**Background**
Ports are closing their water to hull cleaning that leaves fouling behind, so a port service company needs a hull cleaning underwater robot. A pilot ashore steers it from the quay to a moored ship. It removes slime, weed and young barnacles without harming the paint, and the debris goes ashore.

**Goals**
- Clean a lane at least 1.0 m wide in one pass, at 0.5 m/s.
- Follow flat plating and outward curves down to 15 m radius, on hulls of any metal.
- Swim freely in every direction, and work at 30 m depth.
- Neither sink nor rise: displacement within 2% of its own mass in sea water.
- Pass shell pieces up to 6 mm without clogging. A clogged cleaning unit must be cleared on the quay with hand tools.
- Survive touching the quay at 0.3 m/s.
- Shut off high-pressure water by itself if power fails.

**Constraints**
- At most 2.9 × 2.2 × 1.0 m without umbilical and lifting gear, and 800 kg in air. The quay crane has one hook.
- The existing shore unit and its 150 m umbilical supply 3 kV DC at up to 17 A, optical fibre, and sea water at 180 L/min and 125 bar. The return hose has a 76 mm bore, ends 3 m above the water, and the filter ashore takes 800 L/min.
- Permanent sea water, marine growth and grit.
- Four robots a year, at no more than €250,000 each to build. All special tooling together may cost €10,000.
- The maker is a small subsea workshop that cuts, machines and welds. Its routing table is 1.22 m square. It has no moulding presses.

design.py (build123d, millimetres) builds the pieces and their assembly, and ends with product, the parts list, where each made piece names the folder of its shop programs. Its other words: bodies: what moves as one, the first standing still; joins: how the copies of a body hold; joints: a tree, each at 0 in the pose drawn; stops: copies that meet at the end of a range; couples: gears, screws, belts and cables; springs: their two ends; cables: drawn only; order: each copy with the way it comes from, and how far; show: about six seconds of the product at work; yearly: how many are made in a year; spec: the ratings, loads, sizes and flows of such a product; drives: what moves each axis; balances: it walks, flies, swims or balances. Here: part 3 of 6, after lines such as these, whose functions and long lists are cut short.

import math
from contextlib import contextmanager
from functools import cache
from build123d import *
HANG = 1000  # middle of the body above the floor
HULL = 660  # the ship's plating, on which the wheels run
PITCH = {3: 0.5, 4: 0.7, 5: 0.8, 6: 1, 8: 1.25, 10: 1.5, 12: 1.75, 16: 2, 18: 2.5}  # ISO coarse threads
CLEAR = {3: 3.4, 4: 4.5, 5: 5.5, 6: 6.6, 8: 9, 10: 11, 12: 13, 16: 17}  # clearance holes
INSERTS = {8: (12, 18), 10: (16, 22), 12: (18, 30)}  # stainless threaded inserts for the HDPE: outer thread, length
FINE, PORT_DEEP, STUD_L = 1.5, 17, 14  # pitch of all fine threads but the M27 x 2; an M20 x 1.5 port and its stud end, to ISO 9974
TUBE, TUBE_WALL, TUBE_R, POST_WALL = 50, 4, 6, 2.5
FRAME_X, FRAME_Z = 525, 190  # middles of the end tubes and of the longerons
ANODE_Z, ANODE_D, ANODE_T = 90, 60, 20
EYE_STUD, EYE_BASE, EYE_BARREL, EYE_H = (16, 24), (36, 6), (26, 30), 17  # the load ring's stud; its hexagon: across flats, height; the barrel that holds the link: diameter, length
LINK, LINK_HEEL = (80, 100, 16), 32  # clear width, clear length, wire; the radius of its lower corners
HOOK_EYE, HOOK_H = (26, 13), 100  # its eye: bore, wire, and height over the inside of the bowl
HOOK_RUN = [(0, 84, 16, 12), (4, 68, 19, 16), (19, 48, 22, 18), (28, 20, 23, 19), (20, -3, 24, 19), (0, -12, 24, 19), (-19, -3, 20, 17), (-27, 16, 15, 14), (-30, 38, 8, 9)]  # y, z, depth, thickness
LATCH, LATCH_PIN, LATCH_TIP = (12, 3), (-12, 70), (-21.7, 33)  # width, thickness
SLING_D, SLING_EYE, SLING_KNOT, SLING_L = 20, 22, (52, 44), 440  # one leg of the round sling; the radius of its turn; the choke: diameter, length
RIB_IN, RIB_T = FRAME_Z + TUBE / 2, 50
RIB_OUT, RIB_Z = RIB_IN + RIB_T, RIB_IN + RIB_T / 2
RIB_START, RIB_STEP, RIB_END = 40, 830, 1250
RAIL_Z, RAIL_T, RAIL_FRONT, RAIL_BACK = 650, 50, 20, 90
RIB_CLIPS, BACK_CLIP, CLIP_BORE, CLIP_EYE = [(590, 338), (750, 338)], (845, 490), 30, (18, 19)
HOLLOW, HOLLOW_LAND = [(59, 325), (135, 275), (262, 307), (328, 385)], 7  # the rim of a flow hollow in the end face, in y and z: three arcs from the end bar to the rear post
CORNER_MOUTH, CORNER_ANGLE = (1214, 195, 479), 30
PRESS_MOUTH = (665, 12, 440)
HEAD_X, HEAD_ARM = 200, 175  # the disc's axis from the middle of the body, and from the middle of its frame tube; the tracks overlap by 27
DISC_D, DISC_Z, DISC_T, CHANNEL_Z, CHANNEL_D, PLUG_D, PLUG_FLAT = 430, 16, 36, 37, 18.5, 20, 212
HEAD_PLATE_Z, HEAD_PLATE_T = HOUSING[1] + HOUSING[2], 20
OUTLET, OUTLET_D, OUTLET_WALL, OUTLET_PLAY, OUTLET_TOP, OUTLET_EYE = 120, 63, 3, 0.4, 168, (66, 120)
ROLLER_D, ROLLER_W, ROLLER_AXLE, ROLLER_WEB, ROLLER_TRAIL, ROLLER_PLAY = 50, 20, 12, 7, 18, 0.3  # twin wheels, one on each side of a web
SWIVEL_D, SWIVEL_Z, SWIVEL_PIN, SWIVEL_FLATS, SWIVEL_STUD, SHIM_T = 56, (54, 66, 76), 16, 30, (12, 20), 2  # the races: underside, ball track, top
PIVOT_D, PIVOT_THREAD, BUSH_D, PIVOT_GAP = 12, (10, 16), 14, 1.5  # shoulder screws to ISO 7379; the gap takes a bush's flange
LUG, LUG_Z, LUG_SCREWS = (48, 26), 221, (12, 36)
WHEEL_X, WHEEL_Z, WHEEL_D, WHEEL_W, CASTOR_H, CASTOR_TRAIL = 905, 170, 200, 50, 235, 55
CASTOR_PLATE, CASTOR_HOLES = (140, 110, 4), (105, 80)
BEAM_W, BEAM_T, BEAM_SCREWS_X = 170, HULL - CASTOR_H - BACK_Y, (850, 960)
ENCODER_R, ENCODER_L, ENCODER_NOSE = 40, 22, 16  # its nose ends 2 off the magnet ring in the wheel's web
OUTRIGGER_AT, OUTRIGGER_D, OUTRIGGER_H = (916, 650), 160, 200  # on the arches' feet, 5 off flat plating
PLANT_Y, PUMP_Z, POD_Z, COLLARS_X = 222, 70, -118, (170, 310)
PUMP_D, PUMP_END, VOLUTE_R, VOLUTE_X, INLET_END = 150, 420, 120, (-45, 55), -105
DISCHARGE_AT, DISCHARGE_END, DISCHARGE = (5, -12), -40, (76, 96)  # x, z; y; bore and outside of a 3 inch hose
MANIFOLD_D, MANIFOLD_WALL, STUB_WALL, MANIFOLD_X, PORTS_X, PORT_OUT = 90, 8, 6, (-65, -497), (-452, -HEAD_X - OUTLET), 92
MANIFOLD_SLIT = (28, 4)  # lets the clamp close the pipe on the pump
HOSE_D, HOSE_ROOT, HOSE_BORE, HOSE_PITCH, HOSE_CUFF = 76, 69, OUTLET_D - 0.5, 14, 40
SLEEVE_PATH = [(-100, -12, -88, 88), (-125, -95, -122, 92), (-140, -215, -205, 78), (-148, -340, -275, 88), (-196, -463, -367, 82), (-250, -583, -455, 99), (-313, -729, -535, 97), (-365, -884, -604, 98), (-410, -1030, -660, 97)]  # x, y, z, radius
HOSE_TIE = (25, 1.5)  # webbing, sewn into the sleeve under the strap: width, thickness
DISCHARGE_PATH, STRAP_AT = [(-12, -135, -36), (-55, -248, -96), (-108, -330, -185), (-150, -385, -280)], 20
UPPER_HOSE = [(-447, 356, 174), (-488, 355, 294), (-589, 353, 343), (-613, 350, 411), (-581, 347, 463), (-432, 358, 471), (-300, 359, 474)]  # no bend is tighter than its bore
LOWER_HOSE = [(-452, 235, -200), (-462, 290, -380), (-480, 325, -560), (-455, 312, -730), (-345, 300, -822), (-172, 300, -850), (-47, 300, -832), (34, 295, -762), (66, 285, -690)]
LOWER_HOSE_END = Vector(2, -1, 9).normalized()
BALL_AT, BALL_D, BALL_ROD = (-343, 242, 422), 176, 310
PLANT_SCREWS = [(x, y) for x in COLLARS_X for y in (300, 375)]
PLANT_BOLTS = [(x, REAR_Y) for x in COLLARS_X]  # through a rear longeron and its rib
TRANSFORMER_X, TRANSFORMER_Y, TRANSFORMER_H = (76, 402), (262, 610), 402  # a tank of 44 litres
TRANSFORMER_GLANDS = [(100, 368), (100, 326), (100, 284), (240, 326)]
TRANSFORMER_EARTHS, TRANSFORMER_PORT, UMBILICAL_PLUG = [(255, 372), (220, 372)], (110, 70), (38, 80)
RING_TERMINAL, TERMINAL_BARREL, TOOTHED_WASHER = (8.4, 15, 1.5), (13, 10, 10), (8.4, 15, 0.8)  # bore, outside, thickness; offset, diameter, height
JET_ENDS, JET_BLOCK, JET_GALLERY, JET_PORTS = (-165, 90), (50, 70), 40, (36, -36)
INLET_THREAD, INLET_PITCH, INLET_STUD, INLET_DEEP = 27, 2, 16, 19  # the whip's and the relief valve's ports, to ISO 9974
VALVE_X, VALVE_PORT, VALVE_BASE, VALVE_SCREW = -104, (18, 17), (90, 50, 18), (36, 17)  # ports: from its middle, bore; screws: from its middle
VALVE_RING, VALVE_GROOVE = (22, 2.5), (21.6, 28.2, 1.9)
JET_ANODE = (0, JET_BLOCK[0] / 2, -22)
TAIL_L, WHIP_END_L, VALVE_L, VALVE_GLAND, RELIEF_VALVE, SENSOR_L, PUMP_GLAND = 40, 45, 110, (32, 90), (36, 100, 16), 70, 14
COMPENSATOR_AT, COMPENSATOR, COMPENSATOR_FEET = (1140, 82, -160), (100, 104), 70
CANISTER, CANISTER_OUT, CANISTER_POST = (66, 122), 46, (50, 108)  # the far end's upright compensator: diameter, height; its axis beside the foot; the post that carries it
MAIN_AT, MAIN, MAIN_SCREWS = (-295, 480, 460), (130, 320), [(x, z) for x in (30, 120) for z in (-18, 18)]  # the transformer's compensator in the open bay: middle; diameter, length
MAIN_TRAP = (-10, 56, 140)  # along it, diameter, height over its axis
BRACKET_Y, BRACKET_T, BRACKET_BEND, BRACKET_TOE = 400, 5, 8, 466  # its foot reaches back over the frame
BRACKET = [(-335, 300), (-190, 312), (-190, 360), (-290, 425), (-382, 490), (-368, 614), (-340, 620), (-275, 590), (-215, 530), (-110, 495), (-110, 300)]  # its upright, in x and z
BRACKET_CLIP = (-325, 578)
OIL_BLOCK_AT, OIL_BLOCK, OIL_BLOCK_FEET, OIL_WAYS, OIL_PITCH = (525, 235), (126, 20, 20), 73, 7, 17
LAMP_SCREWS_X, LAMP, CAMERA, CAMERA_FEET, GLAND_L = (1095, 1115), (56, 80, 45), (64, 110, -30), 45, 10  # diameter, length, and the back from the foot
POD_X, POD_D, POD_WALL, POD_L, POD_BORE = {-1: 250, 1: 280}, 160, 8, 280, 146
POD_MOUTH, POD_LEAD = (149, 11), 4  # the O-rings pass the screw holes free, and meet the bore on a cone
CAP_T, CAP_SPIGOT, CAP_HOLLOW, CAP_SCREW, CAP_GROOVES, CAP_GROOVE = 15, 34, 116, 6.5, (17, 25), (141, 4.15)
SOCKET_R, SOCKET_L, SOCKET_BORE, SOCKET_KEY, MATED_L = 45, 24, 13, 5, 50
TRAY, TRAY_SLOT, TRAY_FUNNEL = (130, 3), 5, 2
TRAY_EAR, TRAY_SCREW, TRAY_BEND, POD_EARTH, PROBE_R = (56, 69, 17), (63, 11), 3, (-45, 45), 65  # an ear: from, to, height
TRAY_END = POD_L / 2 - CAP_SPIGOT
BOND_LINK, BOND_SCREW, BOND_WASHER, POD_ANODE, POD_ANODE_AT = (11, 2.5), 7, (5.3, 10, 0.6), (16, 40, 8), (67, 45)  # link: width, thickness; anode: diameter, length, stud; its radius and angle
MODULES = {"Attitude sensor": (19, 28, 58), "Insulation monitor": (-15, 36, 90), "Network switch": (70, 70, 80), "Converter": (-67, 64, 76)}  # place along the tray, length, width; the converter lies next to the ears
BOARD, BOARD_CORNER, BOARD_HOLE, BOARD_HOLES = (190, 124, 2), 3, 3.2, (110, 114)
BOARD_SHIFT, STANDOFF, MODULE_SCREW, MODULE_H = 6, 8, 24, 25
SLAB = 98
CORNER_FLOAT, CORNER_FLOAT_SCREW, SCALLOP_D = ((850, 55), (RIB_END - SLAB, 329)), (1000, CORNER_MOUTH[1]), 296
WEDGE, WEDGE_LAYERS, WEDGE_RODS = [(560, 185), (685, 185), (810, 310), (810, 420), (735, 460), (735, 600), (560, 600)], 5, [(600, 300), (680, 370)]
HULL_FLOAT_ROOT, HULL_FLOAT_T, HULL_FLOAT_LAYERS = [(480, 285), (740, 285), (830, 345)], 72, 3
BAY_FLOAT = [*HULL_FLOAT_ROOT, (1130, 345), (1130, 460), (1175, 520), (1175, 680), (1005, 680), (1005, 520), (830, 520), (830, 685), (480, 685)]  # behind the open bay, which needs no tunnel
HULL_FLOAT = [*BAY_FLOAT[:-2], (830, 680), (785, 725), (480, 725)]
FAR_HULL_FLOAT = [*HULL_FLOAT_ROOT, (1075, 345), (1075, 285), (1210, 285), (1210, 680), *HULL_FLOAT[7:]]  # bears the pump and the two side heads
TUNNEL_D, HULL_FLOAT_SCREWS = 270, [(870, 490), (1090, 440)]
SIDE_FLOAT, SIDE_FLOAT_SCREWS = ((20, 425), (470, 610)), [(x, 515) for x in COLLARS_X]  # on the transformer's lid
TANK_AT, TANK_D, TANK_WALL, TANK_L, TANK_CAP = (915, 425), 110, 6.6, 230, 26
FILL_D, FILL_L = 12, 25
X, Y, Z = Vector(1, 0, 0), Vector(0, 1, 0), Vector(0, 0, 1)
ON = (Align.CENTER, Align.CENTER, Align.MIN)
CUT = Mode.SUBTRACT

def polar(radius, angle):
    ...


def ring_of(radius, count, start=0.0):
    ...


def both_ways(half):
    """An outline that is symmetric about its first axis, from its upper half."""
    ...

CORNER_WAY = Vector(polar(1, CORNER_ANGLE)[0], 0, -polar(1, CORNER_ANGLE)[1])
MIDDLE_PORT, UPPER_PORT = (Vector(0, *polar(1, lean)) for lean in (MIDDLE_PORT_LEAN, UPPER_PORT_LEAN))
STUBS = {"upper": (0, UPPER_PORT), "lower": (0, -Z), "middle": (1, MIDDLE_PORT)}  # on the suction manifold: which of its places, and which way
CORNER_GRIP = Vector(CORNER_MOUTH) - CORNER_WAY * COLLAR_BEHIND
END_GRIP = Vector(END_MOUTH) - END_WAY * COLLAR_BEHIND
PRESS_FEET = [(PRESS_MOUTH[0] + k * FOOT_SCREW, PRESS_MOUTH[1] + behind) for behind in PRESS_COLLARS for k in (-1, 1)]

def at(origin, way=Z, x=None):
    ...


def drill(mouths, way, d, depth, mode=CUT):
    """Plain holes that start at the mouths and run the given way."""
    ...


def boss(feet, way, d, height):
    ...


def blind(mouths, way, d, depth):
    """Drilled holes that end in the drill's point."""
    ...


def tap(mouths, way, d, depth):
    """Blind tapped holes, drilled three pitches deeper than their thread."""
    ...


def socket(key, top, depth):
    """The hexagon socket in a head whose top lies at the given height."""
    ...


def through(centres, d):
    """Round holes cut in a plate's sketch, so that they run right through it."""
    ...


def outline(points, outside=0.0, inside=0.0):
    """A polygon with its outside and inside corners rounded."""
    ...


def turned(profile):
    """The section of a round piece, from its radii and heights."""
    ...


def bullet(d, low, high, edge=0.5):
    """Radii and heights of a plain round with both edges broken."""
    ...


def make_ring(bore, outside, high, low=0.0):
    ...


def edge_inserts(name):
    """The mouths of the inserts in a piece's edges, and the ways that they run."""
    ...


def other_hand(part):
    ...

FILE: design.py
def make_roller_swivel():
    """A head castor's upper race, with its king pin, hexagon and stud."""
    (low, track, top), (d, long), seat = SWIVEL_Z, SWIVEL_STUD, HEAD_PLATE_Z - SHIM_T
    with BuildPart() as swivel:
        revolve(turned([(0, low + 3), (SWIVEL_PIN / 2, low + 3), (SWIVEL_PIN / 2, track), *bullet(SWIVEL_D, track, top, 1), (d / 2, top), (d / 2, seat + long - 1), (d / 2 - 1, seat + long), (0, seat + long)]), Axis.Z)
        with BuildSketch(Plane.XY.offset(top)):
            RegularPolygon(SWIVEL_FLATS / 2, 6, major_radius=False)
        extrude(amount=seat - top)
    return swivel.part


def make_roller_fork():
    """The lower race, and the web that carries the axle behind it, toward -x."""
    (low, track, _), axle, half = SWIVEL_Z, Vector(-ROLLER_TRAIL, 0, ROLLER_D / 2), ROLLER_WEB / 2 + ROLLER_W + 2 * ROLLER_PLAY
    with BuildPart() as fork:
        revolve(turned([(0, low), *bullet(SWIVEL_D, low, track - 0.1, 1), (0, track - 0.1)]), Axis.Z)
        extrude(Plane.XZ * outline([(22, low + 2), (-26, low + 2), (axle.X - 14, axle.Z - 13), (axle.X + 12, axle.Z - 13)]), amount=ROLLER_WEB / 2, both=True)
        boss([axle - Y * half], Y, ROLLER_AXLE - 0.1, 2 * half)
        for side in (-1, 1):
            boss([axle + Y * side * half], Y * side, ROLLER_AXLE + 6, 1.5)
        drill([(0, 0, low + 2.9)], Z, SWIVEL_PIN + 0.1, track - low)
    return fork.part


def make_roller_shim():
    """None, one or two of them set the nozzles 16, 18 or 20 off the hull."""
    return make_ring(CLEAR[SWIVEL_STUD[0]], SWIVEL_FLATS + 5, HEAD_PLATE_Z, HEAD_PLATE_Z - SHIM_T)


def make_roller():
    bore, half = ROLLER_AXLE / 2, ROLLER_W / 2
    with BuildPart() as roller:
        revolve(turned([(bore, -half), *bullet(ROLLER_D, -half, half, 3), (bore, half)]), Axis.Z)
    return roller.part


# ---------------------------------------------------------------- wheels: the castor's plate seats on z = 0, the wheel hangs below


def castor_holes():
    return [(j * CASTOR_HOLES[0] / 2, k * CASTOR_HOLES[1] / 2) for j in (-1, 1) for k in (-1, 1)]

def make_wheel_beam():
    with BuildPart() as beam:
        with BuildSketch():
            RectangleRounded(BEAM_W, 2 * RIB_OUT, 10)
            through([(x - WHEEL_X, k * RIB_Z) for x in BEAM_SCREWS_X for k in (-1, 1)], CLEAR[8])
            through([(u, k * (WHEEL_Z + v)) for u, v in castor_holes() for k in (-1, 1)], INSERTS[10][0])
            through([(0, k * CAMERA_FEET) for k in (-1, 1)], 6)
        extrude(amount=BEAM_T / 2, both=True)
    return beam.part


def castor_plate():
    with BuildSketch() as plate:
        RectangleRounded(*CASTOR_PLATE[:2], 10)
        through(castor_holes(), CLEAR[10])
    return plate.sketch


def castor_legs(top, trail, half, axle=WHEEL_D / 2 - CASTOR_H):
    with BuildPart() as legs:
        extrude(Plane.XZ * outline([(-half, top), (half, top), (half, top - 20), (18 - trail, axle - 18), (-18 - trail, axle - 18), (-18 - trail, axle + 20), (-half, top - 20)]), amount=WHEEL_W / 2 + 9, both=True)
        with Locations((0, 0, top - 4)):
            Box(2 * WHEEL_D, WHEEL_W + 10, WHEEL_D, align=(Align.CENTER, Align.CENTER, Align.MAX), mode=CUT)
        boss([(-trail, -WHEEL_W / 2 - 16, axle)], Y, 19.9, WHEEL_W + 32)
    return legs.part


def make_castor_plate():
    with BuildPart() as plate:
        extrude(castor_plate(), amount=-CASTOR_PLATE[2])
        boss([(0, 0, 0)], -Z, 86, 11)
        boss([(0, 0, 0)], -Z, 20, 22)
    return plate.part


def make_castor_fork():
    with BuildPart() as fork:
        add(castor_legs(-18, CASTOR_TRAIL, 40))
        boss([(0, 0, -11.1)], -Z, 86, 7)
        drill([(0, 0, 0)], -Z, 20.1, 22)
    return fork.part


def make_fixed_castor():
    with BuildPart() as bracket:
        extrude(castor_plate(), amount=-CASTOR_PLATE[2])
        add(castor_legs(-CASTOR_PLATE[2], 0, 38))
        drill([(0, 0, WHEEL_D / 2 - CASTOR_H + ENCODER_R)], Y, 12, WHEEL_W)
    return bracket.part


def make_outrigger():
    with BuildPart() as bracket:
        extrude(castor_plate(), amount=-CASTOR_PLATE[2])
        add(castor_legs(-CASTOR_PLATE[2], 0, 38, OUTRIGGER_D / 2 - OUTRIGGER_H))
    return bracket.part


def make_wheel(d=WHEEL_D):
    half = [(10, WHEEL_W / 2 + 4.5), (22, WHEEL_W / 2 + 4.5), (26, 16), (d / 2 - 28, 16), (d / 2 - 24, WHEEL_W / 2), (d / 2 - 6, WHEEL_W / 2), (d / 2, WHEEL_W / 2 - 8)]
    with BuildPart() as wheel:
        revolve(turned(both_ways(half)), Axis.Z)
    return wheel.part


def make_wheel_encoder():
    with BuildPart() as encoder:
        revolve(turned([(0, -ENCODER_NOSE), (6, -ENCODER_NOSE), (6, 0), (9, 0), (9, 8), (6, 10), (6, ENCODER_L), (0, ENCODER_L)]), Axis.Z)
    return encoder.part


# ---------------------------------------------------------------- pump and hoses; the pump's axis is x


def make_pump():
    (back, front), (out_x, out_z) = VOLUTE_X, DISCHARGE_AT
    spout, reach = (out_x, 0, out_z - PUMP_Z), PLANT_Y - DISCHARGE_END
    with BuildPart() as pump:
        revolve(outline([(back, 0), (back, VOLUTE_R - 15), (back + 15, VOLUTE_R), (front - 15, VOLUTE_R), (front, VOLUTE_R - 15), (front, PUMP_D / 2), (PUMP_END - 12, PUMP_D / 2), (PUMP_END, PUMP_D / 2 - 12), (PUMP_END, 0)]), Axis.X)
        boss([(back, 0, 0)], -X, MANIFOLD_D - 2 * MANIFOLD_WALL, back - INLET_END)
        boss([spout], -Y, DISCHARGE[0], reach)
        boss([(PUMP_END, 0, 0)], X, 24, PUMP_GLAND)
        drill([(back + 10, 0, 0)], X, 2 * VOLUTE_R - 24, front - back - 20)
        drill([(INLET_END, 0, 0)], X, 64, back + 10 - INLET_END)
        drill([(spout[0], 0, spout[2] + 2)], -Y, 66, reach)
        drill([(front - 10, 0, 0)], X, 24.2, 50)
    return pump.part


def make_impeller():
    back, front = VOLUTE_X
    with BuildPart() as impeller:
        boss([(front - 18, 0, 0)], X, 170, 6)
        boss([(front - 42, 0, 0)], X, 24, 82)
        with BuildSketch(Plane.YZ.offset(front - 18)):
            with PolarLocations(0, 5):
                SlotArc(Edge.make_three_point_arc(polar(26, 0), polar(54, 45), polar(80, 80)), 6)
        extrude(amount=-40)
    return impeller.part


def make_manifold_pipe():
    """The suction manifold lies along x; its open end slips over the pump's inlet."""
    with BuildPart() as pipe:
        boss([(MANIFOLD_X[0], 0, 0)], -X, MANIFOLD_D, MANIFOLD_X[0] - MANIFOLD_X[1])
        drill([(MANIFOLD_X[0], 0, 0)], -X, MANIFOLD_D - 2 * MANIFOLD_WALL, MANIFOLD_X[0] - MANIFOLD_X[1])
        for k, way in STUBS.values():
            drill([(PORTS_X[k], 0, 0)], way, OUTLET_D, MANIFOLD_D)
        with BuildSketch():
            with Locations((MANIFOLD_X[0], 0)):
                SlotOverall(2 * MANIFOLD_SLIT[0], MANIFOLD_SLIT[1])
        extrude(amount=MANIFOLD_D, both=True, mode=CUT)
    return pipe.part


def make_manifold_stub():
    return make_ring(OUTLET_D - 2 * STUB_WALL, OUTLET_D, PORT_OUT, 20)


def manifold_end_profile():
    spigot = MANIFOLD_D / 2 - MANIFOLD_WALL - 0.2
    return [(spigot - 1, -5), (spigot, -4), (spigot, 0), (MANIFOLD_D / 2, 0), (MANIFOLD_D / 2, 8), (MANIFOLD_D / 2 - 2, 10)]


def make_manifold_end():
    with BuildPart() as plug:
        revolve(turned([(0, -5), *manifold_end_profile(), (0, 10)]), Axis.Z)
    return plug.part


def carried(spots):
    """Planes across a run, from its points and ways, with no twist between them."""
    across, planes = X, []
    for middle, way in spots:
        across = (across - way * across.dot(way)).normalized()
        planes.append(Plane(middle, x_dir=across, z_dir=way))
    return planes


def run_of(points, first, last, step):
    """Points and ways at even steps along a hose that starts with a straight cuff."""
    run = Edge.make_spline([Vector(points[0]) + first * HOSE_CUFF, *points[1:]], tangents=[first, last], scale=False)
    count = 2 * round(run.length / step / 2)
    return [(Vector(points[0]), first), *[(run @ (k / count), run % (k / count)) for k in range(count + 1)]]


def corrugated(points, first, last):
    planes = carried(run_of(points, first, last, HOSE_PITCH / 2))
    skin = [Wire.make_circle((HOSE_ROOT if k and k % 2 == 0 else HOSE_D) / 2, plane) for k, plane in enumerate(planes)]
    return tube_of(skin, [Wire.make_circle(HOSE_BORE / 2, plane) for plane in (planes[0], *planes[1:-1:4], planes[-1])])


def tube_of(skin, lining):
    """The solid between two rows of sections."""
    walls = [face for rows in (skin, lining) for a, b in zip(rows, rows[1:]) for face in Shell.make_loft([a, b], ruled=True).faces()]
    with BuildPart() as tube:
        add(Solid(Shell([*walls, Face(skin[0], [lining[0]]), Face(skin[-1], [lining[-1]])])).fix())
    return tube.part


def port(k, way):
    """Where a hose starts on the manifold."""
    return Vector(PORTS_X[k], PLANT_Y, PUMP_Z) + way * (PORT_OUT - HOSE_CUFF)


def make_upper_hose():
    return corrugated([port(0, UPPER_PORT), *UPPER_HOSE], UPPER_PORT, X)


def make_lower_hose():
    return corrugated([port(0, -Z), *LOWER_HOSE], -Z, LOWER_HOSE_END)


def make_hose_cuff():
    return make_ring(HOSE_BORE, HOSE_D, HOSE_CUFF)


def make_discharge_hose():
    inside = [plane for plane, _ in sleeve_sections()[STRAP_AT - 1 :]]
    outside = run_of([(DISCHARGE_AT[0], DISCHARGE_END + HOSE_CUFF, DISCHARGE_AT[1]), *DISCHARGE_PATH, inside[0].origin], -Y, inside[0].z_dir, 35)
    planes = carried([*outside, *[(plane.origin, plane.z_dir) for plane in inside[1:]]])
    return tube_of(*[[Wire.make_circle(d / 2, plane) for plane in planes] for d in DISCHARGE[::-1]])


@cache
def sleeve_sections():
    """Planes and radii along the umbilical's sleeve, five to each of its stations."""
    run = Edge.make_spline([p[:3] for p in SLEEVE_PATH], parameters=list(range(len(SLEEVE_PATH)))).geom_adaptor()
    marks = [k / 5 for k in range(5 * len(SLEEVE_PATH) - 4)]
    planes = carried([(Vector(run.Value(t)), Vector(run.DN(t, 1)).normalized()) for t in marks])
    return [(plane, SLEEVE_PATH[math.floor(t)][3] * (1 - t % 1) + SLEEVE_PATH[math.ceil(t)][3] * (t % 1)) for plane, t in zip(planes, marks)]


def make_sleeve():
    """The cloth lies in folds; under the strap it is gathered tight on the hose's tie."""

    def ring(k, plane, radius, strapped):
        radius, fold = (strapped, 0) if abs(k - STRAP_AT) < 2 else (radius, 5)
        return Wire(Edge.make_spline([plane.from_local_coords(polar(radius + fold * math.sin(2.2 * k + math.radians(2 * a)), a)) for a in range(0, 360, 30)], periodic=True, parameters=list(range(13))))

    skin = [ring(k, plane, radius, sleeve_sections()[STRAP_AT][1]) for k, (plane, radius) in enumerate(sleeve_sections())]
    lining = [ring(k, plane, radius - 2, DISCHARGE[1] / 2 + HOSE_TIE[1] - 0.3) for k, (plane, radius) in enumerate(sleeve_sections())]
    with BuildPart() as sleeve:
        add(tube_of(skin, lining))
        add(hose_room(), mode=CUT)
        drill([(DISCHARGE_AT[0], DISCHARGE_END - 10, DISCHARGE_AT[1])], Y, DISCHARGE[1] + 8, HOSE_CUFF + 10)
    return sleeve.part


def hose_room():
    """The slit by which the discharge hose enters the sleeve."""
    with BuildPart() as room:
        with BuildLine():
            run = Spline((DISCHARGE_AT[0], DISCHARGE_END, DISCHARGE_AT[1]), *DISCHARGE_PATH, sleeve_sections()[STRAP_AT - 2][0].origin)
        with BuildSketch(Plane(run @ 0, z_dir=run % 0)):
            Circle(DISCHARGE[1] / 2 + 3)
        sweep()
    return room.part


def make_sleeve_strap():
    radius = sleeve_sections()[STRAP_AT][1]
    with BuildPart() as strap:
        add(make_ring(2 * radius, 2 * radius + 3, 17, -17))
        with Locations((0, -radius - 5)):
            Box(44, 8, 40)
    return strap.part


def make_hose_tie():
    """Wound tight round the discharge hose, so that the sleeve cannot slide down it."""
    (wide, thick), bore = HOSE_TIE, DISCHARGE[1] - 0.2
    return make_ring(bore, bore + 2 * thick, wide / 2, -wide / 2)


def valve_screws():
    return [(j * VALVE_SCREW[0], k * VALVE_SCREW[1]) for j in (-1, 1) for k in (-1, 1)]


def jet_drillings():
    """Mouth, way, drill, depth and thread of each: inlet and relief valve, the jet valve's two ports, then the gallery from the sensor's end with its three outlets."""
    (wide, high), supply, outlet = JET_BLOCK, VALVE_X - VALVE_PORT[0], VALVE_X + VALVE_PORT[0]
    front = lambda x, bore, d: ((x, -wide / 2, -JET_GALLERY), Y, bore, wide / 2, d)
    below = lambda x, bore, d: ((x, 0, -high), Z, bore, high - JET_GALLERY, d)
    along = lambda start, end, d: ((start, 0, -JET_GALLERY), X if end > start else -X, CHANNEL_D, abs(end - start) + 4, d)
    return [along(JET_ENDS[0], supply, INLET_THREAD), front(supply, RELIEF_VALVE[2], INLET_THREAD), *[below(x, VALVE_PORT[1], None) for x in (supply, outlet)],
            along(JET_ENDS[1], outlet, PLUG_D), front(0, CHANNEL_D, PLUG_D), *[below(x, CHANNEL_D, PLUG_D) for x in JET_PORTS]]


def make_jet_manifold():
    """Two galleries along x, which only the jet valve joins; it hangs under z = 0."""
    wide, high = JET_BLOCK
    with BuildPart() as block:
        with Locations((JET_ENDS[0], 0, 0)):
            Box(JET_ENDS[1] - JET_ENDS[0], wide, high, align=(Align.MIN, Align.CENTER, Align.MAX))
        for mouth, way, bore, depth, d in jet_drillings():
            blind([mouth], way, bore, depth)
            if d == PLUG_D:
                drill([mouth], way, d, PORT_DEEP)
            elif d:
                blind([mouth], way, d - INLET_PITCH, INLET_DEEP + INLET_PITCH)
                drill([mouth], way, d, INLET_DEEP)
        tap([(x - sum(COLLARS_X) / 2, 0, 0) for x in COLLARS_X], -Z, 8, 20)
        tap([(VALVE_X + u, v, -high) for u, v in valve_screws()], Z, 8, 14)
        tap([JET_ANODE], -Y, 6, 10)
    return block.part


def fitting(profile, bore=0.0, d=PLUG_D, stud=STUD_L, flats=24):
    """A part that screws into a port at z = 0, by its hexagon."""
    with BuildPart() as part:
        revolve(turned([(bore / 2, -stud), (d / 2, -stud), (d / 2, 0), *profile, (bore / 2, profile[-1][1])]), Axis.Z)
        with BuildSketch():
            RegularPolygon(flats / 2, 6, major_radius=False)
            Circle(d / 2 - 1, mode=CUT)
        extrude(amount=8)
    return part.part


def make_hose_tail():
    return fitting([(PLUG_D / 2, 10), (11.5, 12), (11.5, TAIL_L)], 9)


def make_pressure_sensor():
    return fitting([(PLUG_D / 2, 8), (13.5, 10), (13.5, 58), (6, 62), (6, SENSOR_L)])


def make_whip_end():
    return fitting([(INLET_THREAD / 2, 10), (15.5, 12), (15.5, WHIP_END_L)], 15, INLET_THREAD, INLET_STUD, 32)


def make_relief_valve():
    """Ahead of the jet valve: while that shuts, it spills the whole supply into the sea by two opposed holes."""
    d, long, bore = RELIEF_VALVE
    with BuildPart() as valve:
        add(fitting([(INLET_THREAD / 2, 10), *bullet(d, 10, long, 2)], 0, INLET_THREAD, INLET_STUD, 36))
        drill([(0, 0, -INLET_STUD)], Z, bore, INLET_STUD + 12)
        drill([(-d / 2, 0, 26)], X, bore, d)
    return valve.part


def make_jet_valve():
    """Its base is screwed to z = 0, with an O-ring round each port."""
    long, wide, thick = VALVE_BASE
    with BuildPart() as valve:
        with BuildSketch():
            RectangleRounded(long, wide, 4)
            through(valve_screws(), CLEAR[8])
        extrude(amount=thick)
        revolve(turned([(0, thick), (24, thick), (24, 56), (21, 59), (21, VALVE_L - 2), (19, VALVE_L), (0, VALVE_L)]), Axis.Z)
        boss([(0, 0, VALVE_GLAND[1])], X, 14, VALVE_GLAND[0])
        drill([(k * VALVE_PORT[0], 0, 0) for k in (-1, 1)], Z, VALVE_PORT[1], thick - 5)
        with Locations(*ring_of(VALVE_PORT[0], 2)):
            add(make_ring(*VALVE_GROOVE), mode=CUT)
    return valve.part


# ---------------------------------------------------------------- buoyancy


def slab(plan, thick=SLAB):
    with BuildPart() as foam:
        extrude(plan, amount=thick / 2, both=True)
    return foam.part


def make_wedge_float():
    with BuildSketch() as plan:
        add(outline(WEDGE, 10, 15))
        through(WEDGE_RODS, CLEAR[10])
        through(PRESS_FEET[2:], 32)  # room for screw heads
    return slab(plan.sketch, 2 * RIB_IN / WEDGE_LAYERS)


def make_hull_float(edge=HULL_FLOAT, tunnel=True):
    with BuildSketch() as plan:
        add(outline(edge, 10, 15))
        if tunnel:
            through([(PRESS_MOUTH[0], PRESS_MOUTH[2])], TUNNEL_D)
        through(HULL_FLOAT_SCREWS, CLEAR[10])
        through([TANK_AT], 36)
        through([(CORNER_GRIP.X, CORNER_GRIP.Z)], 66)  # room for screw heads
    return slab(plan.sketch, HULL_FLOAT_T)


def make_bay_float():
    return make_hull_float(BAY_FLOAT, tunnel=False)


def make_far_hull_float():
    return make_hull_float(FAR_HULL_FLOAT)


def make_side_float():
    (x0, y0), (x1, y1) = SIDE_FLOAT
    with BuildSketch() as plan:
        add(outline([(x0, y0), (x1, y0), (x1, y1), (x0, y1)], 30))
        through(SIDE_FLOAT_SCREWS, CLEAR[10])
    return slab(plan.sketch)


def make_corner_float():
    """About the corner thruster's middle plane; the scallop clears its duct."""
    (x0, y0), (x1, y1) = CORNER_FLOAT
    half = min(CORNER_MOUTH[1] - y0, y1 - CORNER_MOUTH[1])
    with BuildPart() as foam:
        with BuildSketch(Plane.XY.offset(RIB_OUT)):
            add(outline(both_ways([(x0, half), (x1, half)]), 6))
            through([(END_GRIP.X, 0)], 66)
            through([(CORNER_FLOAT_SCREW[0], 0)], CLEAR[10])
        extrude(amount=SLAB)
        drill([Vector(CORNER_MOUTH[0], 0, CORNER_MOUTH[2]) + CORNER_WAY * 300], -CORNER_WAY, SCALLOP_D, 600)
    return foam.part


def hollow_rim():
    """Its arcs in a row, in the xy plane; they run level through the lowest point."""
    bar, low, flank, post = HOLLOW
    rising = Edge.make_tangent_arc(low, X, flank)
    return [Edge.make_tangent_arc(low, -X, bar).reversed(), rising, Edge.make_tangent_arc(flank, rising % 1, post)]


def make_flow_fairing():
    """Closes a corner box flush with the end face. Its hollow runs with the thruster's axis, and leads the wash out."""
    (y0, z0), (y1, z1) = HOLLOW[0], HOLLOW[-1]
    with BuildPart() as fairing:
        with BuildSketch(Plane.YZ.offset(RIB_END)):
            with BuildLine():
                add(hollow_rim())
                Polyline((y1, z1), (y1 + HOLLOW_LAND, z1), (y1 + HOLLOW_LAND, 0), (y0 - HOLLOW_LAND, 0), (y0 - HOLLOW_LAND, z0), (y0, z0))
            make_face()
        extrude(amount=SLAB / CORNER_WAY.X, dir=-CORNER_WAY)
        split(bisect_by=Plane.XY.offset(RIB_OUT))
    return fairing.part


def make_left_flow_fairing():
    return other_hand(make_flow_fairing())


def make_tank_tube():
    return make_ring(TANK_D - 2 * TANK_WALL, TANK_D, TANK_CAP + TANK_L, TANK_CAP)


def tank_cap_profile():
    return [(TANK_D / 2 - 3, 0), (TANK_D / 2, 3), (TANK_D / 2, TANK_CAP), (TANK_D / 2 - TANK_WALL - 0.2, TANK_CAP), (TANK_D / 2 - TANK_WALL - 0.2, TANK_CAP + 5), (TANK_D / 2 - TANK_WALL - 1.2, TANK_CAP + 6)]


def tank_cap():
    with BuildPart() as cap:
        revolve(turned([(0, 0), *tank_cap_profile(), (0, TANK_CAP + 6)]), Axis.Z)
    return cap.part


def make_tank_base():
    with BuildPart() as base:
        add(tank_cap())
        tap([(0, 0, 0)], Z, 10, 23)
    return base.part


def make_tank_lid():
    with BuildPart() as lid:
        add(tank_cap())
        drill([(0, 0, 0)], Z, FILL_D, TANK_CAP + 6)  # tapped right through
    return lid.part


def make_fill_plug():
    with BuildPart() as plug:
        revolve(turned([(0, -FILL_L), (FILL_D / 2 - 1, -FILL_L), (FILL_D / 2, 1 - FILL_L), (FILL_D / 2, 0), (12, 0), (12, 4), (9, 7), (0, 7)]), Axis.Z)
        socket(8, 7, 5)
    return plug.part


def make_trawl_float():
    with BuildPart() as ball:
        Sphere(BALL_D / 2)
        Sphere(BALL_D / 2 - 5, mode=CUT)
        boss([(0, 0, -BALL_D / 2)], Z, 30, BALL_D)
        drill([(0, 0, -BALL_D / 2)], Z, CLEAR[16], BALL_D)
    return ball.part


# ---------------------------------------------------------------- pods, along z


def pod_bore():
    end, seat, bore, (mouth, deep) = POD_L / 2, POD_BORE / 2, POD_D / 2 - POD_WALL, POD_MOUTH
    return [(bore, end - CAP_SPIGOT - 3), (seat, end - CAP_SPIGOT - 2), (seat, end - deep - POD_LEAD), (mouth / 2, end - deep), (mouth / 2, end - 0.5), (mouth / 2 + 0.5, end)]


def make_pod_tube():
    with BuildPart() as tube:
        revolve(turned(both_ways([*pod_bore(), (POD_D / 2, POD_L / 2)])), Axis.Z)
        for way in ring_of(1, 3, 90):
            drill([Vector(*way) * (POD_D / 2) + Z * k * (POD_L / 2 - CAP_SCREW) for k in (-1, 1)], -Vector(*way), CLEAR[5], POD_WALL)
        drill([(0, -POD_D / 2, k * (POD_L / 2 - CAP_SCREW)) for k in (-1, 1)], Y, 5, POD_WALL)  # for the bonding links: tapped, outside the seals, left bare
    return tube.part


def cap_profile():
    spigot, step, deep = POD_BORE / 2 - 0.04, POD_MOUTH[0] / 2 - 0.1, POD_MOUTH[1] - 0.2
    return [(spigot - 0.8, -CAP_SPIGOT), (spigot, 2 - CAP_SPIGOT), (spigot, -deep - 1.5), (step, -deep), (step, 0), (POD_D / 2, 0), (POD_D / 2, CAP_T - 2), (POD_D / 2 - 2, CAP_T)]


@cache
def make_blank_cap():
    """The port in its middle takes the plug by which the closed pod is tested under vacuum."""
    slot = TRAY[1] + 0.3
    with BuildPart() as cap:
        revolve(turned([(0, 0), (CAP_HOLLOW / 2, 0), (CAP_HOLLOW / 2, -CAP_SPIGOT), *cap_profile(), (0, CAP_T)]), Axis.Z)
        for depth in CAP_GROOVES:
            add(make_ring(CAP_GROOVE[0], POD_D, -depth, -depth - CAP_GROOVE[1]), mode=CUT)
        for way in ring_of(1, 3, 90):
            tap([Vector(*way) * (POD_MOUTH[0] / 2) - Z * CAP_SCREW], -Vector(*way), 5, 8)
        with BuildSketch(Plane.XY.offset(-CAP_SPIGOT)):
            SlotCenterToCenter(TRAY[0] + 1, slot)
        extrude(amount=TRAY_SLOT, mode=CUT)
        with BuildSketch(Plane.XY.offset(-CAP_SPIGOT)):
            SlotCenterToCenter(TRAY[0] + 1, slot + 2 * TRAY_FUNNEL)
        extrude(amount=TRAY_FUNNEL, taper=45, mode=CUT)
        drill([(0, 0, 0)], Z, PLUG_D, CAP_T)  # M20 x 1.5
        tap([(0, -POD_D / 2, BOND_SCREW)], Y, 5, 7)  # bonding link, left bare
        tap([(*polar(*POD_ANODE_AT), CAP_T)], -Z, 6, POD_ANODE[2] + 2)  # anode, left bare
    return cap.part


def make_pod_cap():
    with BuildPart() as cap:
        add(make_blank_cap())
        drill([(*p, 0) for p in ring_of(SOCKET_R, 8, 22.5)], Z, PLUG_D, CAP_T)  # M20 x 1.5
        tap([(k * TRAY_SCREW[0], TRAY_SCREW[1], -CAP_SPIGOT) for k in (-1, 1)], Z, 4, 9)
        tap([(*POD_EARTH, -CAP_SPIGOT)], Z, 5, 10)  # earth, left bare, on the dry side
    return cap.part


def make_bonding_link():
    """Lies across the joint of tube and cap, along x."""
    with BuildPart() as link:
        with BuildSketch():
            with Locations(((BOND_SCREW - CAP_SCREW) / 2, 0)):
                SlotCenterToCenter(BOND_SCREW + CAP_SCREW, BOND_LINK[0])
            through([(-CAP_SCREW, 0), (BOND_SCREW, 0)], CLEAR[5])
        extrude(amount=BOND_LINK[1])
    return link.part


def make_pod_anode():
    d, long, stud = POD_ANODE
    with BuildPart() as anode:
        revolve(turned([*shank(6, stud), (3, 0), (d / 2, 0), (d / 2, long - 2), (d / 2 - 2, long), (0, long)]), Axis.Z)
    return anode.part


def keyed_insert(play):
    with BuildSketch(Plane.XY.offset(SOCKET_L)) as insert:
        Circle(SOCKET_BORE / 2 - play)
        with Locations((SOCKET_KEY - play, 0)):
            Rectangle(SOCKET_BORE, SOCKET_BORE, align=(Align.MIN, Align.CENTER), mode=CUT)
    return insert.sketch


def make_bulkhead_socket():
    """Tight with its plug off; it is screwed home with a deep socket before its tails get their contacts."""
    with BuildPart() as body:
        add(fitting([(PLUG_D / 2, SOCKET_L)]))
        extrude(keyed_insert(0), amount=-13, mode=CUT)
    return body.part


def make_cable_plug():
    with BuildPart() as body:
        revolve(turned([(0, SOCKET_L), (PLUG_D / 2, SOCKET_L), (PLUG_D / 2, SOCKET_L - 12), *bullet(25, SOCKET_L - 12, SOCKET_L + 8, 1), (10, SOCKET_L + 8), (8, MATED_L), (0, MATED_L)]), Axis.Z)
        extrude(keyed_insert(0.05), amount=-12)
    return body.part


def make_depth_sensor():
    with BuildPart() as sensor:
        add(fitting([(PLUG_D / 2, 16), (PLUG_D / 2 - 2, 18)]))
        drill([(0, 0, 18)], -Z, 6, 6)
    return sensor.part


def make_leak_probe():
    with BuildPart() as probe:
        Box(18, 9, 3, align=ON)
    return probe.part


def board_holes():
    return [(j * BOARD_HOLES[0] / 2, k * BOARD_HOLES[1] / 2) for j in (-1, 1) for k in (-1, 1)]


def module_screws():
    return [(x, k * MODULE_SCREW) for x, _, _ in MODULES.values() for k in (-1, 1)]


def tray_outline(ear):
    """ear: how far the ears reach beyond the start of their bends."""
    (inner, outer, _), start, tip = TRAY_EAR, TRAY[1] + TRAY_BEND - TRAY_END, TRAY_END + TRAY_SLOT - 0.6
    with BuildSketch() as plan:
        add(outline(both_ways([(tip, TRAY[0] / 2 - 2), (TRAY_END - 10, outer), (start - ear, outer), (start - ear, inner), (start + 1, inner)])))
        through(module_screws(), CLEAR[4])
    return plan.sketch


def make_tray():
    """Two ears hold it on the inner cap; its tip finds the funnel of the outer cap's slot.

    The ears lead its heat into the cap, and its black faces radiate to the tube. The seats of ears and modules are left bare, and get thermal paste.
    """
    (inner, outer, high), half = TRAY_EAR, TRAY[1] / 2
    with BuildPart() as tray:
        extrude(tray_outline(0), amount=half, both=True)
        with BuildSketch(Plane.XZ.offset(inner), Plane.XZ.offset(-outer)) as ear:
            Polygon((10 - TRAY_END, -half), (10 - TRAY_END, half), (TRAY[1] - TRAY_END, half), (TRAY[1] - TRAY_END, high), (-TRAY_END, high), (-TRAY_END, -half), align=None)
            fillet(ear.vertices().sort_by_distance((TRAY[1] - TRAY_END, half, 0))[0], TRAY_BEND)
            fillet(ear.vertices().sort_by_distance((-TRAY_END, -half, 0))[0], TRAY_BEND + TRAY[1])
        extrude(amount=outer - inner)
        drill([(-TRAY_END, k * TRAY_SCREW[0], TRAY_SCREW[1]) for k in (-1, 1)], X, CLEAR[4], TRAY[1])
        drill([(x + k * BOARD_SHIFT, y, -half) for x, y in board_holes() for k in (-1, 1)], Z, 3, TRAY[1])
    return tray.part


def bare_board():
    with BuildPart() as board:
        with BuildSketch():
            RectangleRounded(*BOARD[:2], BOARD_CORNER)
            through(board_holes(), BOARD_HOLE)
        extrude(amount=BOARD[2])
    return board.part


def make_fuse_board():
    return bare_board()


def make_control_board():
    return bare_board()


def make_standoff():
    with BuildPart() as spacer:
        with BuildSketch():
            RegularPolygon(2.75, 6, major_radius=False)
        extrude(amount=STANDOFF)
        boss([(0, 0, 0)], -Z, 3, 6)
        drill([(0, 0, STANDOFF)], -Z, 3, 6)
    return spacer.part


def module(name):
    """An enclosed electronic unit with two tapped holes in its base."""
    _, long, wide = MODULES[name]
    with BuildPart() as unit:
        with BuildSketch():
            RectangleRounded(long, wide, 3)
        extrude(amount=MODULE_H)
        drill([(0, k * MODULE_SCREW, 0) for k in (-1, 1)], Z, 4, 8)
    return unit.part


# ---------------------------------------------------------------- other bought units


def make_transformer():
    """Stands on z = 0, in the plan of the near lower rib."""
    (x0, x1), (y0, y1) = TRANSFORMER_X, TRANSFORMER_Y
    with BuildPart() as tank:
        extrude(Plane.XY.offset(14) * outline([(x0, y0), (x1, y0), (x1, y1), (x0, y1)], 14), amount=TRANSFORMER_H - 14)
        extrude(Plane.XY.offset(TRANSFORMER_H - 24) * outline([(x0 - 4, y0 - 4), (x1 + 4, y0 - 4), (x1 + 4, y1 + 4), (x0 - 4, y1 + 4)], 18), amount=12)
        boss([(*p, 0) for p in PLANT_SCREWS], Z, 30, 14)
        boss([(*p, 0) for p in PLANT_BOLTS], Z, 44, 14)
        boss([(*p, 14) for p in (*TRANSFORMER_GLANDS, *TRANSFORMER_EARTHS)], -Z, 30, 12)
        boss([(TRANSFORMER_PORT[0], y0, TRANSFORMER_PORT[1])], -Y, 14, GLAND_L)
        drill([(*p, 0) for p in (*PLANT_SCREWS, *TRANSFORMER_EARTHS)], Z, 8, 24)
        drill([(*p, 0) for p in PLANT_BOLTS], Z, 12, 32)
        drill([(*p, TRANSFORMER_H) for p in SIDE_FLOAT_SCREWS], -Z, 10, 34)
    return tank.part


def make_umbilical_plug():
    """Seats on z = 0; its sleeve screws on to the transformer's inlet."""
    d, long = UMBILICAL_PLUG
    with BuildPart() as body:
        revolve(turned([(0, 0), (15, 0), (15, -10), *bullet(d, -10, long / 2, 1), (16, long / 2), (14, long), (0, long)]), Axis.Z)
    return body.part


def oil_ways():
    return [(OIL_PITCH * (k - (OIL_WAYS - 1) / 2), 0, OIL_BLOCK[2]) for k in range(OIL_WAYS)]


def make_oil_manifold():
    with BuildPart() as block:
        with BuildSketch():
            SlotCenterToCenter(2 * OIL_BLOCK_FEET, OIL_BLOCK[1])
            through([(k * OIL_BLOCK_FEET, 0) for k in (-1, 1)], CLEAR[6])
        extrude(amount=4)
        Box(*OIL_BLOCK, align=ON)
        boss(oil_ways(), Z, 10, GLAND_L)
    return block.part


def make_cable_clip():
    """A screwed mount with its tie; the cables run along x."""
    along, high = CLIP_EYE
    with BuildPart() as clip:
        with BuildSketch():
            with Locations((along / 2, 0)):
                SlotCenterToCenter(along, 16)
            through([(0, 0)], CLEAR[6])
        extrude(amount=3)
        boss([(along - 4, 0, high)], X, CLIP_BORE + 4, 8)
        drill([(along - 4, 0, high)], X, CLIP_BORE, 8)
    return clip.part


def make_ring_terminal():
    (bore, wide, thick), (offset, d, high) = RING_TERMINAL, TERMINAL_BARREL
    with BuildPart() as terminal:
        with BuildSketch():
            with Locations((offset / 2, 0)):
                SlotCenterToCenter(offset, wide)
            through([(0, 0)], bore)
        extrude(amount=thick)
        boss([(offset, 0, 0)], Z, d, high)
    return terminal.part


def make_compensator():
    """Lies along x, on a foot below."""
    (d, long), drop = COMPENSATOR, RIB_IN + COMPENSATOR_AT[2]
    with BuildPart() as unit:
        revolve(outline([(-long / 2, 0), (-long / 2, d / 2 - 5), (5 - long / 2, d / 2), (14 - long / 2, d / 2), (14 - long / 2, d / 2 - 4), (long / 2 - 26, d / 2 - 4), (long / 2 - 26, d / 2), (long / 2 - 4, d / 2),
                         (long / 2, d / 2 - 4), (long / 2, 7), (long / 2 + GLAND_L, 7), (long / 2 + GLAND_L, 0)]), Axis.X)
        with BuildSketch(Plane.XY.offset(-drop)):
            SlotCenterToCenter(2 * COMPENSATOR_FEET, 22)
            through([(k * COMPENSATOR_FEET, 0) for k in (-1, 1)], CLEAR[6])
        extrude(amount=4)
        with Locations((0, 0, -drop)):
            Box(long - 8, 22, 12, align=ON)
    return unit.part


def make_upright_compensator():
    """Its foot lies along x on z = 0; the canister stands beside it, with its port on top."""
    (d, high), (wide, top) = CANISTER, CANISTER_POST
    with BuildPart() as unit:
        with BuildSketch(Plane.XZ) as side:
            Polygon((0, 0), (d / 2, 0), (d / 2, 12), (d / 2 - 2, 12), (d / 2 - 2, high), (7, high), (7, high + GLAND_L), (0, high + GLAND_L), align=None)
            fillet(side.vertices().sort_by_distance((d / 2, high, 0))[0], 14)
        revolve(axis=Axis.Z)
        with BuildSketch():
            with Locations((0, CANISTER_OUT)):
                SlotCenterToCenter(2 * COMPENSATOR_FEET, 22)
            through([(k * COMPENSATOR_FEET, CANISTER_OUT) for k in (-1, 1)], CLEAR[6])
        extrude(amount=4)
        with BuildSketch():
            with Locations((0, CANISTER_OUT - 9)):
                RectangleRounded(wide, 42, 5)
        extrude(amount=top)
    return unit.part


def main_pads():
    return [(x, BRACKET_Y + BRACKET_T - MAIN_AT[1], z) for x, z in MAIN_SCREWS]

def make_main_compensator():
    """Lies along x: the domed spring housing, the diaphragm's flange, and the oil chamber with its air trap and its port."""
    radius, half = MAIN[0] / 2, MAIN[1] / 2
    with BuildPart() as unit:
        with BuildSketch() as side:
            add(outline([(-half, 0), (-half, radius), (-62, radius), (-62, radius + 6), (-44, radius + 6), (-44, radius), (0, radius - 6), (half, radius - 6), (half, 7), (half + GLAND_L, 7), (half + GLAND_L, 0)]))
            fillet([side.vertices().sort_by_distance((k * half, radius, 0))[0] for k in (-1, 1)], 36)
            fillet(side.vertices().group_by(Axis.Y)[-1], 5)
        revolve(axis=Axis.X)
        boss([(MAIN_TRAP[0], 0, 0)], Z, *MAIN_TRAP[1:])
        fillet(unit.edges().sort_by(Axis.Z)[-1], 22)
        boss(main_pads(), Y, 20, 26)
        drill(main_pads(), Y, 8, 16)
    return unit.part


def bracket_outline(low):
    """The upright, carried on down to the height low."""
    with BuildSketch() as side:
        add(outline([(BRACKET[0][0], low), *BRACKET[:-1], (BRACKET[-1][0], low)]))
        fillet([v for v in side.vertices() if v.Y > low + 1], 10)
    return side.sketch


def make_bay_bracket():
    """Bolted to the frame through the rib. It carries the main compensator, and leads an oil hose over the suction hose."""
    back, top = BRACKET_Y + BRACKET_T, RIB_OUT + BRACKET_T
    with BuildPart() as bracket:
        with BuildSketch(Plane.YZ) as side:
            add(outline([(BRACKET_Y, RIB_OUT), (BRACKET_TOE, RIB_OUT), (BRACKET_TOE, top), (back, top), (back, RAIL_Z), (BRACKET_Y, RAIL_Z)], inside=BRACKET_BEND))
            fillet(side.vertices().sort_by_distance((BRACKET_Y, RIB_OUT, 0))[0], BRACKET_BEND + BRACKET_T)
        extrude(amount=FRAME_X, dir=-X)
        extrude(Plane.XZ * bracket_outline(RIB_IN), amount=HULL, dir=Y, mode=Mode.INTERSECT)
        drill([(-x, y, RIB_OUT) for x, y in PLANT_BOLTS], Z, CLEAR[12], BRACKET_T)
        drill([Vector(MAIN_AT) + pad for pad in main_pads()], -Y, CLEAR[8], BRACKET_T)
        drill([(BRACKET_CLIP[0], back, BRACKET_CLIP[1])], -Y, CLEAR[6], BRACKET_T)
    return bracket.part


def subsea_eye(d, long, start, feet, hole):
    """A sealed lamp or camera that looks along +x, on a foot below it."""
    with BuildPart() as unit:
        revolve(Pos(start, 0) * outline([(-GLAND_L, 0), (-GLAND_L, 7), (0, 7), (0, d / 2 - 8), (8, d / 2 - 3), (long - 18, d / 2 - 3), (long - 18, d / 2), (long, d / 2), (long, d / 2 - 6), (long - 4, d / 2 - 8), (long - 4, 0)]), Axis.X)
        with BuildSketch(Plane.XY.offset(-d / 2 - 6)):
            add(outline(both_ways([(min(start, feet[0][0]) - 10, abs(feet[0][1]) + 11), (start + long / 2 + 10, abs(feet[0][1]) + 11)]), 5))
            through(feet, hole)
        extrude(amount=4)
        with Locations((start + long / 2 - 5, 0, -d / 2 - 6)):
            Box(30, 22, 14, align=ON)
    return unit.part


def make_lamp():
    return subsea_eye(*LAMP, [(x - LAMP_SCREWS_X[0], 0) for x in LAMP_SCREWS_X], CLEAR[8])


def make_camera():
    return subsea_eye(*CAMERA, [(0, -CAMERA_FEET), (0, CAMERA_FEET)], CLEAR[6])


def make_anode(d=ANODE_D, thick=ANODE_T, screw=8):
    with BuildPart() as anode:
        revolve(turned([(CLEAR[screw] / 2, 0), (d / 2, 0), (d / 2 - 6, thick), (CLEAR[screw] / 2, thick)]), Axis.Z)
    return anode.part


def make_lifting_eye():
    """The load ring's body; it seats on z = 0."""
    (d, deep), (flats, high), (barrel, long) = EYE_STUD, EYE_BASE, EYE_BARREL
    with BuildPart() as eye:
        add(rod(d, deep))
        with BuildSketch():
            RegularPolygon(flats / 2, 6, major_radius=False)
        extrude(amount=high)
        boss([(-long / 2, 0, EYE_H)], X, barrel, long)
        drill([(-long / 2, 0, EYE_H)], X, LINK[2] + 0.4, long)
    return eye.part


def make_master_link():
    """In the xz plane; its straight foot lies on the x axis."""
    wide, long, wire = LINK
    radius, high = (wide + wire) / 2, long + wire / 2 - wide / 2
    with BuildPart() as link:
        with BuildLine(Plane.XZ) as centre:
            FilletPolyline((-radius, high), (-radius, 0), (radius, 0), (radius, high), radius=LINK_HEEL)
            CenterArc((0, high), radius, 0, 180)
        with BuildSketch(Plane(centre.wire() @ 0, z_dir=centre.wire() % 0)):
            Circle(wire / 2)
        sweep(path=centre.wire())
    return link.part


def make_hook():
    """A forged eye hook in the yz plane; z = 0 is the inside of its bowl."""
    (bore, wire), spots = HOOK_EYE, [Vector(0, y, z) for y, z, *_ in HOOK_RUN]
    with BuildPart() as hook:
        for before, spot, beyond, (*_, deep, thick) in zip([spots[0], *spots], spots, [*spots[1:], spots[-1]], HOOK_RUN):
            with BuildSketch(Plane(spot, x_dir=X, z_dir=beyond - before)):
                RectangleRounded(thick, deep, 0.45 * min(thick, deep))
        loft()
        with Locations(at((0, 0, HOOK_H), X, Z)):
            Torus((bore + wire) / 2, wire / 2)
        with BuildSketch(Plane.YZ):
            with Locations((LATCH_PIN[0] / 2, LATCH_PIN[1])):
                SlotCenterToCenter(-LATCH_PIN[0], 9)
            through([LATCH_PIN], 4)
        extrude(amount=LATCH[0] / 2 - 2.1, both=True)
    return hook.part


def make_hook_latch():
    """Riveted to the hook's lug; a spring inside it holds it shut against the tip."""
    (wide, thick), pin, tip = LATCH, Vector(0, *LATCH_PIN), Vector(0, *LATCH_TIP)
    side, long = Plane(pin, x_dir=tip - pin, z_dir=X), (tip - pin).length
    with BuildPart() as latch:
        extrude(side * outline(both_ways([(long, thick / 2), (6, 4), (-4, 4)]), 1), amount=wide / 2, both=True)
        with Locations(side):
            Box(12, 12, wide - 4, mode=CUT)
            Cylinder(1.9, wide)
    return latch.part


def make_sling():
    """The lower end of the crane's round sling, doubled and choked on the hook; its turn lies in the xz plane, about the origin."""
    (d, long), low = SLING_KNOT, SLING_EYE - SLING_D / 2 + 2
    with BuildPart() as sling:
        with Locations(at((0, 0, 0), Y, -Z)):
            Torus(SLING_EYE, SLING_D / 2)
        with BuildSketch(Plane.XZ) as knot:
            Polygon((0, low), (d / 2, low), (d / 2, low + long), (0, low + long), align=None)
            fillet(knot.vertices().group_by(Axis.X)[-1], 16)
        revolve(axis=Axis.Z)
        with BuildSketch(Plane.XY.offset(low + long / 2)):
            with PolarLocations(SLING_D / 2 - 1, 2, -45):
                Circle(SLING_D / 2)
        extrude(amount=SLING_L - low - long / 2)
    return sling.part


# ---------------------------------------------------------------- standard parts

CAP_HEADS = {3: (5.5, 2.5), 4: (7, 3), 5: (8.5, 4), 6: (10, 5), 8: (13, 6), 10: (16, 8), 12: (18, 10), 16: (24, 14)}  # ISO 4762: head, key
BUTTON_HEADS = {4: (7.6, 2.2, 2.5), 5: (9.5, 2.75, 3), 6: (10.5, 3.3, 4), 8: (14, 4.4, 5)}  # ISO 7380: head, height, key
NUTS = {6: (10, 5.2, 7), 8: (13, 6.8, 9.2), 10: (16, 8.4, 11.4), 12: (18, 10.8, 14.4), 16: (24, 14.8, 19.6)}  # ISO 7040: across flats, height of the hexagon, height in all
SHOULDER_SCREWS = {8: (6, 11, 13, 5.5, 4), PIVOT_D: (*PIVOT_THREAD, 18, 9, 6)}  # ISO 7379: thread and its length, head and its height, key
WASHERS, PENNY_WASHER = {6: (6.4, 18, 1.6), 8: (8.4, 24, 2), 10: (10.5, 30, 2.5), 12: (13, 37, 3)}, (8.4, 35, 2)  # ISO 7093: bore, outside, thickness


def shank(d, length):
    return [(0, -length), (d / 2 - 0.6 * PITCH[d], -length), (d / 2, 0.6 * PITCH[d] - length)]


def cap_screw(d, length):
    head, key = CAP_HEADS[d]
    with BuildPart() as screw:
        revolve(turned([*shank(d, length), (d / 2, 0), (head / 2, 0), (head / 2, d), (0, d)]), Axis.Z)
        socket(key, d, 0.55 * d)
    return screw.part


def button_screw(d, length):
    head, high, key = BUTTON_HEADS[d]
    with BuildPart() as screw:
        with BuildSketch(Plane.XZ):
            with BuildLine():
                Polyline((0.2 * head, high), (0, high), *shank(d, length), (d / 2, 0), (head / 2, 0), (head / 2, 0.15 * high))
                ThreePointArc((head / 2, 0.15 * high), (0.37 * head, 0.68 * high), (0.2 * head, high))
            make_face()
        revolve(axis=Axis.Z)
        socket(key, high, 0.6 * high)
    return screw.part


def with_washer(screw, d):
    """A screw with a captive large washer, which bears on z = 0."""
    with BuildPart() as both:
        with Locations((0, 0, WASHERS[d][2])):
            add(screw)
        Cylinder(WASHERS[d][1] / 2, WASHERS[d][2], align=ON)
    return both.part


def sunk_screw(d, length):
    with BuildPart() as screw:
        revolve(turned([*shank(d, length), (d / 2, -0.62 * d), (1.12 * d, 0), (0, 0)]), Axis.Z)
        socket(BUTTON_HEADS[d][2], 0, 3)
    return screw.part


def shoulder_screw(length, shoulder=PIVOT_D):
    """ISO 7379; its shoulder seats on z = 0."""
    d, deep, head, high, key = SHOULDER_SCREWS[shoulder]
    with BuildPart() as screw:
        revolve(turned([*shank(d, deep), (d / 2, 0), (shoulder / 2 - 0.01, 0), (shoulder / 2 - 0.01, length), (head / 2, length), (head / 2, length + high), (0, length + high)]), Axis.Z)
        socket(key, length + high, 0.55 * high)
    return screw.part


def wing_screw(d, length):
    """DIN 316, M8."""
    with BuildPart() as screw:
        revolve(turned([*shank(d, length), (d / 2, 0), (8, 0), (6.25, 10), (0, 10)]), Axis.Z)
        with BuildSketch(Plane.XZ):
            for side in (-1, 1):
                add(outline([(0, 2), (side * 7, 2), (side * 21, 9), (side * 19, 22), (side * 9, 20), (0, 9)]))
            fillet([v for v in vertices() if abs(v.X) > 8], 4)
        extrude(amount=1.8, both=True)
    return screw.part


def rod(d, length):
    with BuildPart() as stud:
        revolve(turned([*shank(d, length), (d / 2, 0), (0, 0)]), Axis.Z)
    return stud.part


def nut(d):
    flats, hexagon, high = NUTS[d]
    with BuildPart() as part:
        with BuildSketch():
            RegularPolygon(flats / 2, 6, major_radius=False)
        extrude(amount=hexagon)
        Cylinder(0.45 * flats, high, align=ON)
        drill([(0, 0, 0)], Z, d, high)
    return part.part


def washer_nut(d):
    """A lock nut with a captive large washer, which bears on z = 0."""
    with BuildPart() as both:
        add(make_ring(*WASHERS[d]))
        with Locations((0, 0, WASHERS[d][2])):
            add(nut(d))
    return both.part


def threaded_insert(d):
    outer, long = INSERTS[d]
    with BuildPart() as bush:
        add(rod(outer, long))
        drill([(0, 0, 0)], -Z, d, long)
    return bush.part


def o_ring(bore, cord):
    with BuildPart() as ring:
        Torus((bore + cord) / 2, cord / 2)
    return ring.part


# ---------------------------------------------------------------- assembly: where each copy lies, what it moves with, and how it gets there
# The screws of the HDPE structure run in stainless inserts or lock nuts, and bear on large washers or on metal. Inserts lie flush in the joint's face.
# Screws that clamp HDPE get 4 N m (M8, 6 MPa under the washer) or 10 N m (M12), those on foam 1 N m; all that run in inserts or metal outside the pods get medium thread lock, but wing screws and those of anodes and earths.
# A collar's pinch screw is drawn tight last, once its foot is screwed down.

PLACES, BODIES, JOINS, JOINTS, DRIVES, COUPLES, SPRINGS, STOPS = {}, {"frame": []}, [], [], [], [], [], []
BENCHES = [[]]  # the order of assembly, and above it the groups that are being built aside
UP = Pos(0, 0, HANG)


def listed(v):
    return [round(c, 5) + 0.0 for c in Vector(v)]


def world(p):
    return listed(Vector(p) + Z * HANG)


def way_of(place, way=Z):
    return (place * Pos(way)).position - place.position


def flip(corner, v):
    return Vector(corner[0] * Vector(v).X, Vector(v).Y, corner[1] * Vector(v).Z)


def laid(corner, origin, u=X, v=Y):
    """The place of a piece that is symmetric about its own xy plane, mirrored into a corner."""
    return at(flip(corner, origin), flip(corner, u).cross(flip(corner, v)), flip(corner, u))


def stood(corner, points, way):
    """The places of round pieces, mirrored into a corner."""
    return [at(flip(corner, p), flip(corner, way)) for p in points]


def within(frame, points, way=Z):
    return [frame * at(p, way) for p in points]


def copy(name, place, body="frame"):
    PLACES.setdefault(name, []).append(place)
    BODIES.setdefault(body, []).append(f"{name}-{len(PLACES[name])}")
    return BODIES[body][-1]


def step(copies, come, travel, **how):
    BENCHES[-1].append({"put": list(copies), **(how or {"from": listed(come), "travel": travel})})


def put(name, place, come=None, travel=100, body="frame", **how):
    """One copy, brought in from the way come, or else along its own z axis."""
    new = copy(name, place, body)
    step([new], come or way_of(place), travel, **how)
    return new


def put_all(name, places, travel=40, body="frame"):
    """Copies that come in along their own z axes; those that point one way share a step."""
    new = [copy(name, place, body) for place in places]
    ways = [tuple(listed(way_of(place))) for place in places]
    for way in dict.fromkeys(ways):
        step([c for c, w in zip(new, ways) if w == way], way, travel)
    return new


def screws(name, places, body="frame", then=(), sunk=0):
    """sunk: how deep their heads lie; then: the moves out from among what is there, once they are clear of their holes."""
    new = put_all(name, places, int(name.split("x")[-1].split()[0].strip(",")) + sunk + 5, body)
    if then:
        last = BENCHES[-1][-1]
        last["path"] = [listed(Vector(last.pop("from")) * last.pop("travel")), *map(listed, then)]
    return new


def fit_inserts(d, places):
    put_all(f"Insert M{d}", places, INSERTS[d][1] + 5)


def put_with_inserts(name, place):
    put(name, place)
    fit_inserts(8, [seat for mouths, way in edge_inserts(name) for seat in within(place, mouths, -way)])


@contextmanager
def aside(name, come, travel, **how):
    BENCHES.append([])
    yield
    group = {"group": name, "steps": BENCHES.pop()}
    BENCHES[-1].append(group)
    step(["@" + name], come, travel, **how)


def join(how, first, *others):
    JOINS.extend([first, other, how] for other in others)


def hinge(name, on, place, axis=Z, **more):
    JOINTS.append({"name": name, "type": "hinge", "on": on, "moves": name, "at": world(place.position), "axis": listed(way_of(place, axis)), **more})


def drive(joint, by, rated, peak, rpm):
    DRIVES.append({"joint": joint, "by": by, "rated": rated, "peak": peak, "speed": 6 * rpm, "brake": False})


def end_name(end):
    return "near" if end < 0 else "far"


def side_name(side):
    return "lower" if side < 0 else "upper"


def corner_name(corner):
    return f"{end_name(corner[0])} {side_name(corner[1])}"


HEADS = {"upper": (at((HEAD_X, HULL, FRAME_Z + HEAD_ARM), -Y, Z), 1), "lower": (at((HEAD_X, HULL, -FRAME_Z - HEAD_ARM), -Y, -Z), -1), "middle": (at((-HEAD_X, HULL, 0), -Y, -X), -1)}  # place, side of the outlet
EARTH_LUG = at((-440, HULL - LUG_Z, TUBE / 2 - FRAME_Z), X, Z)
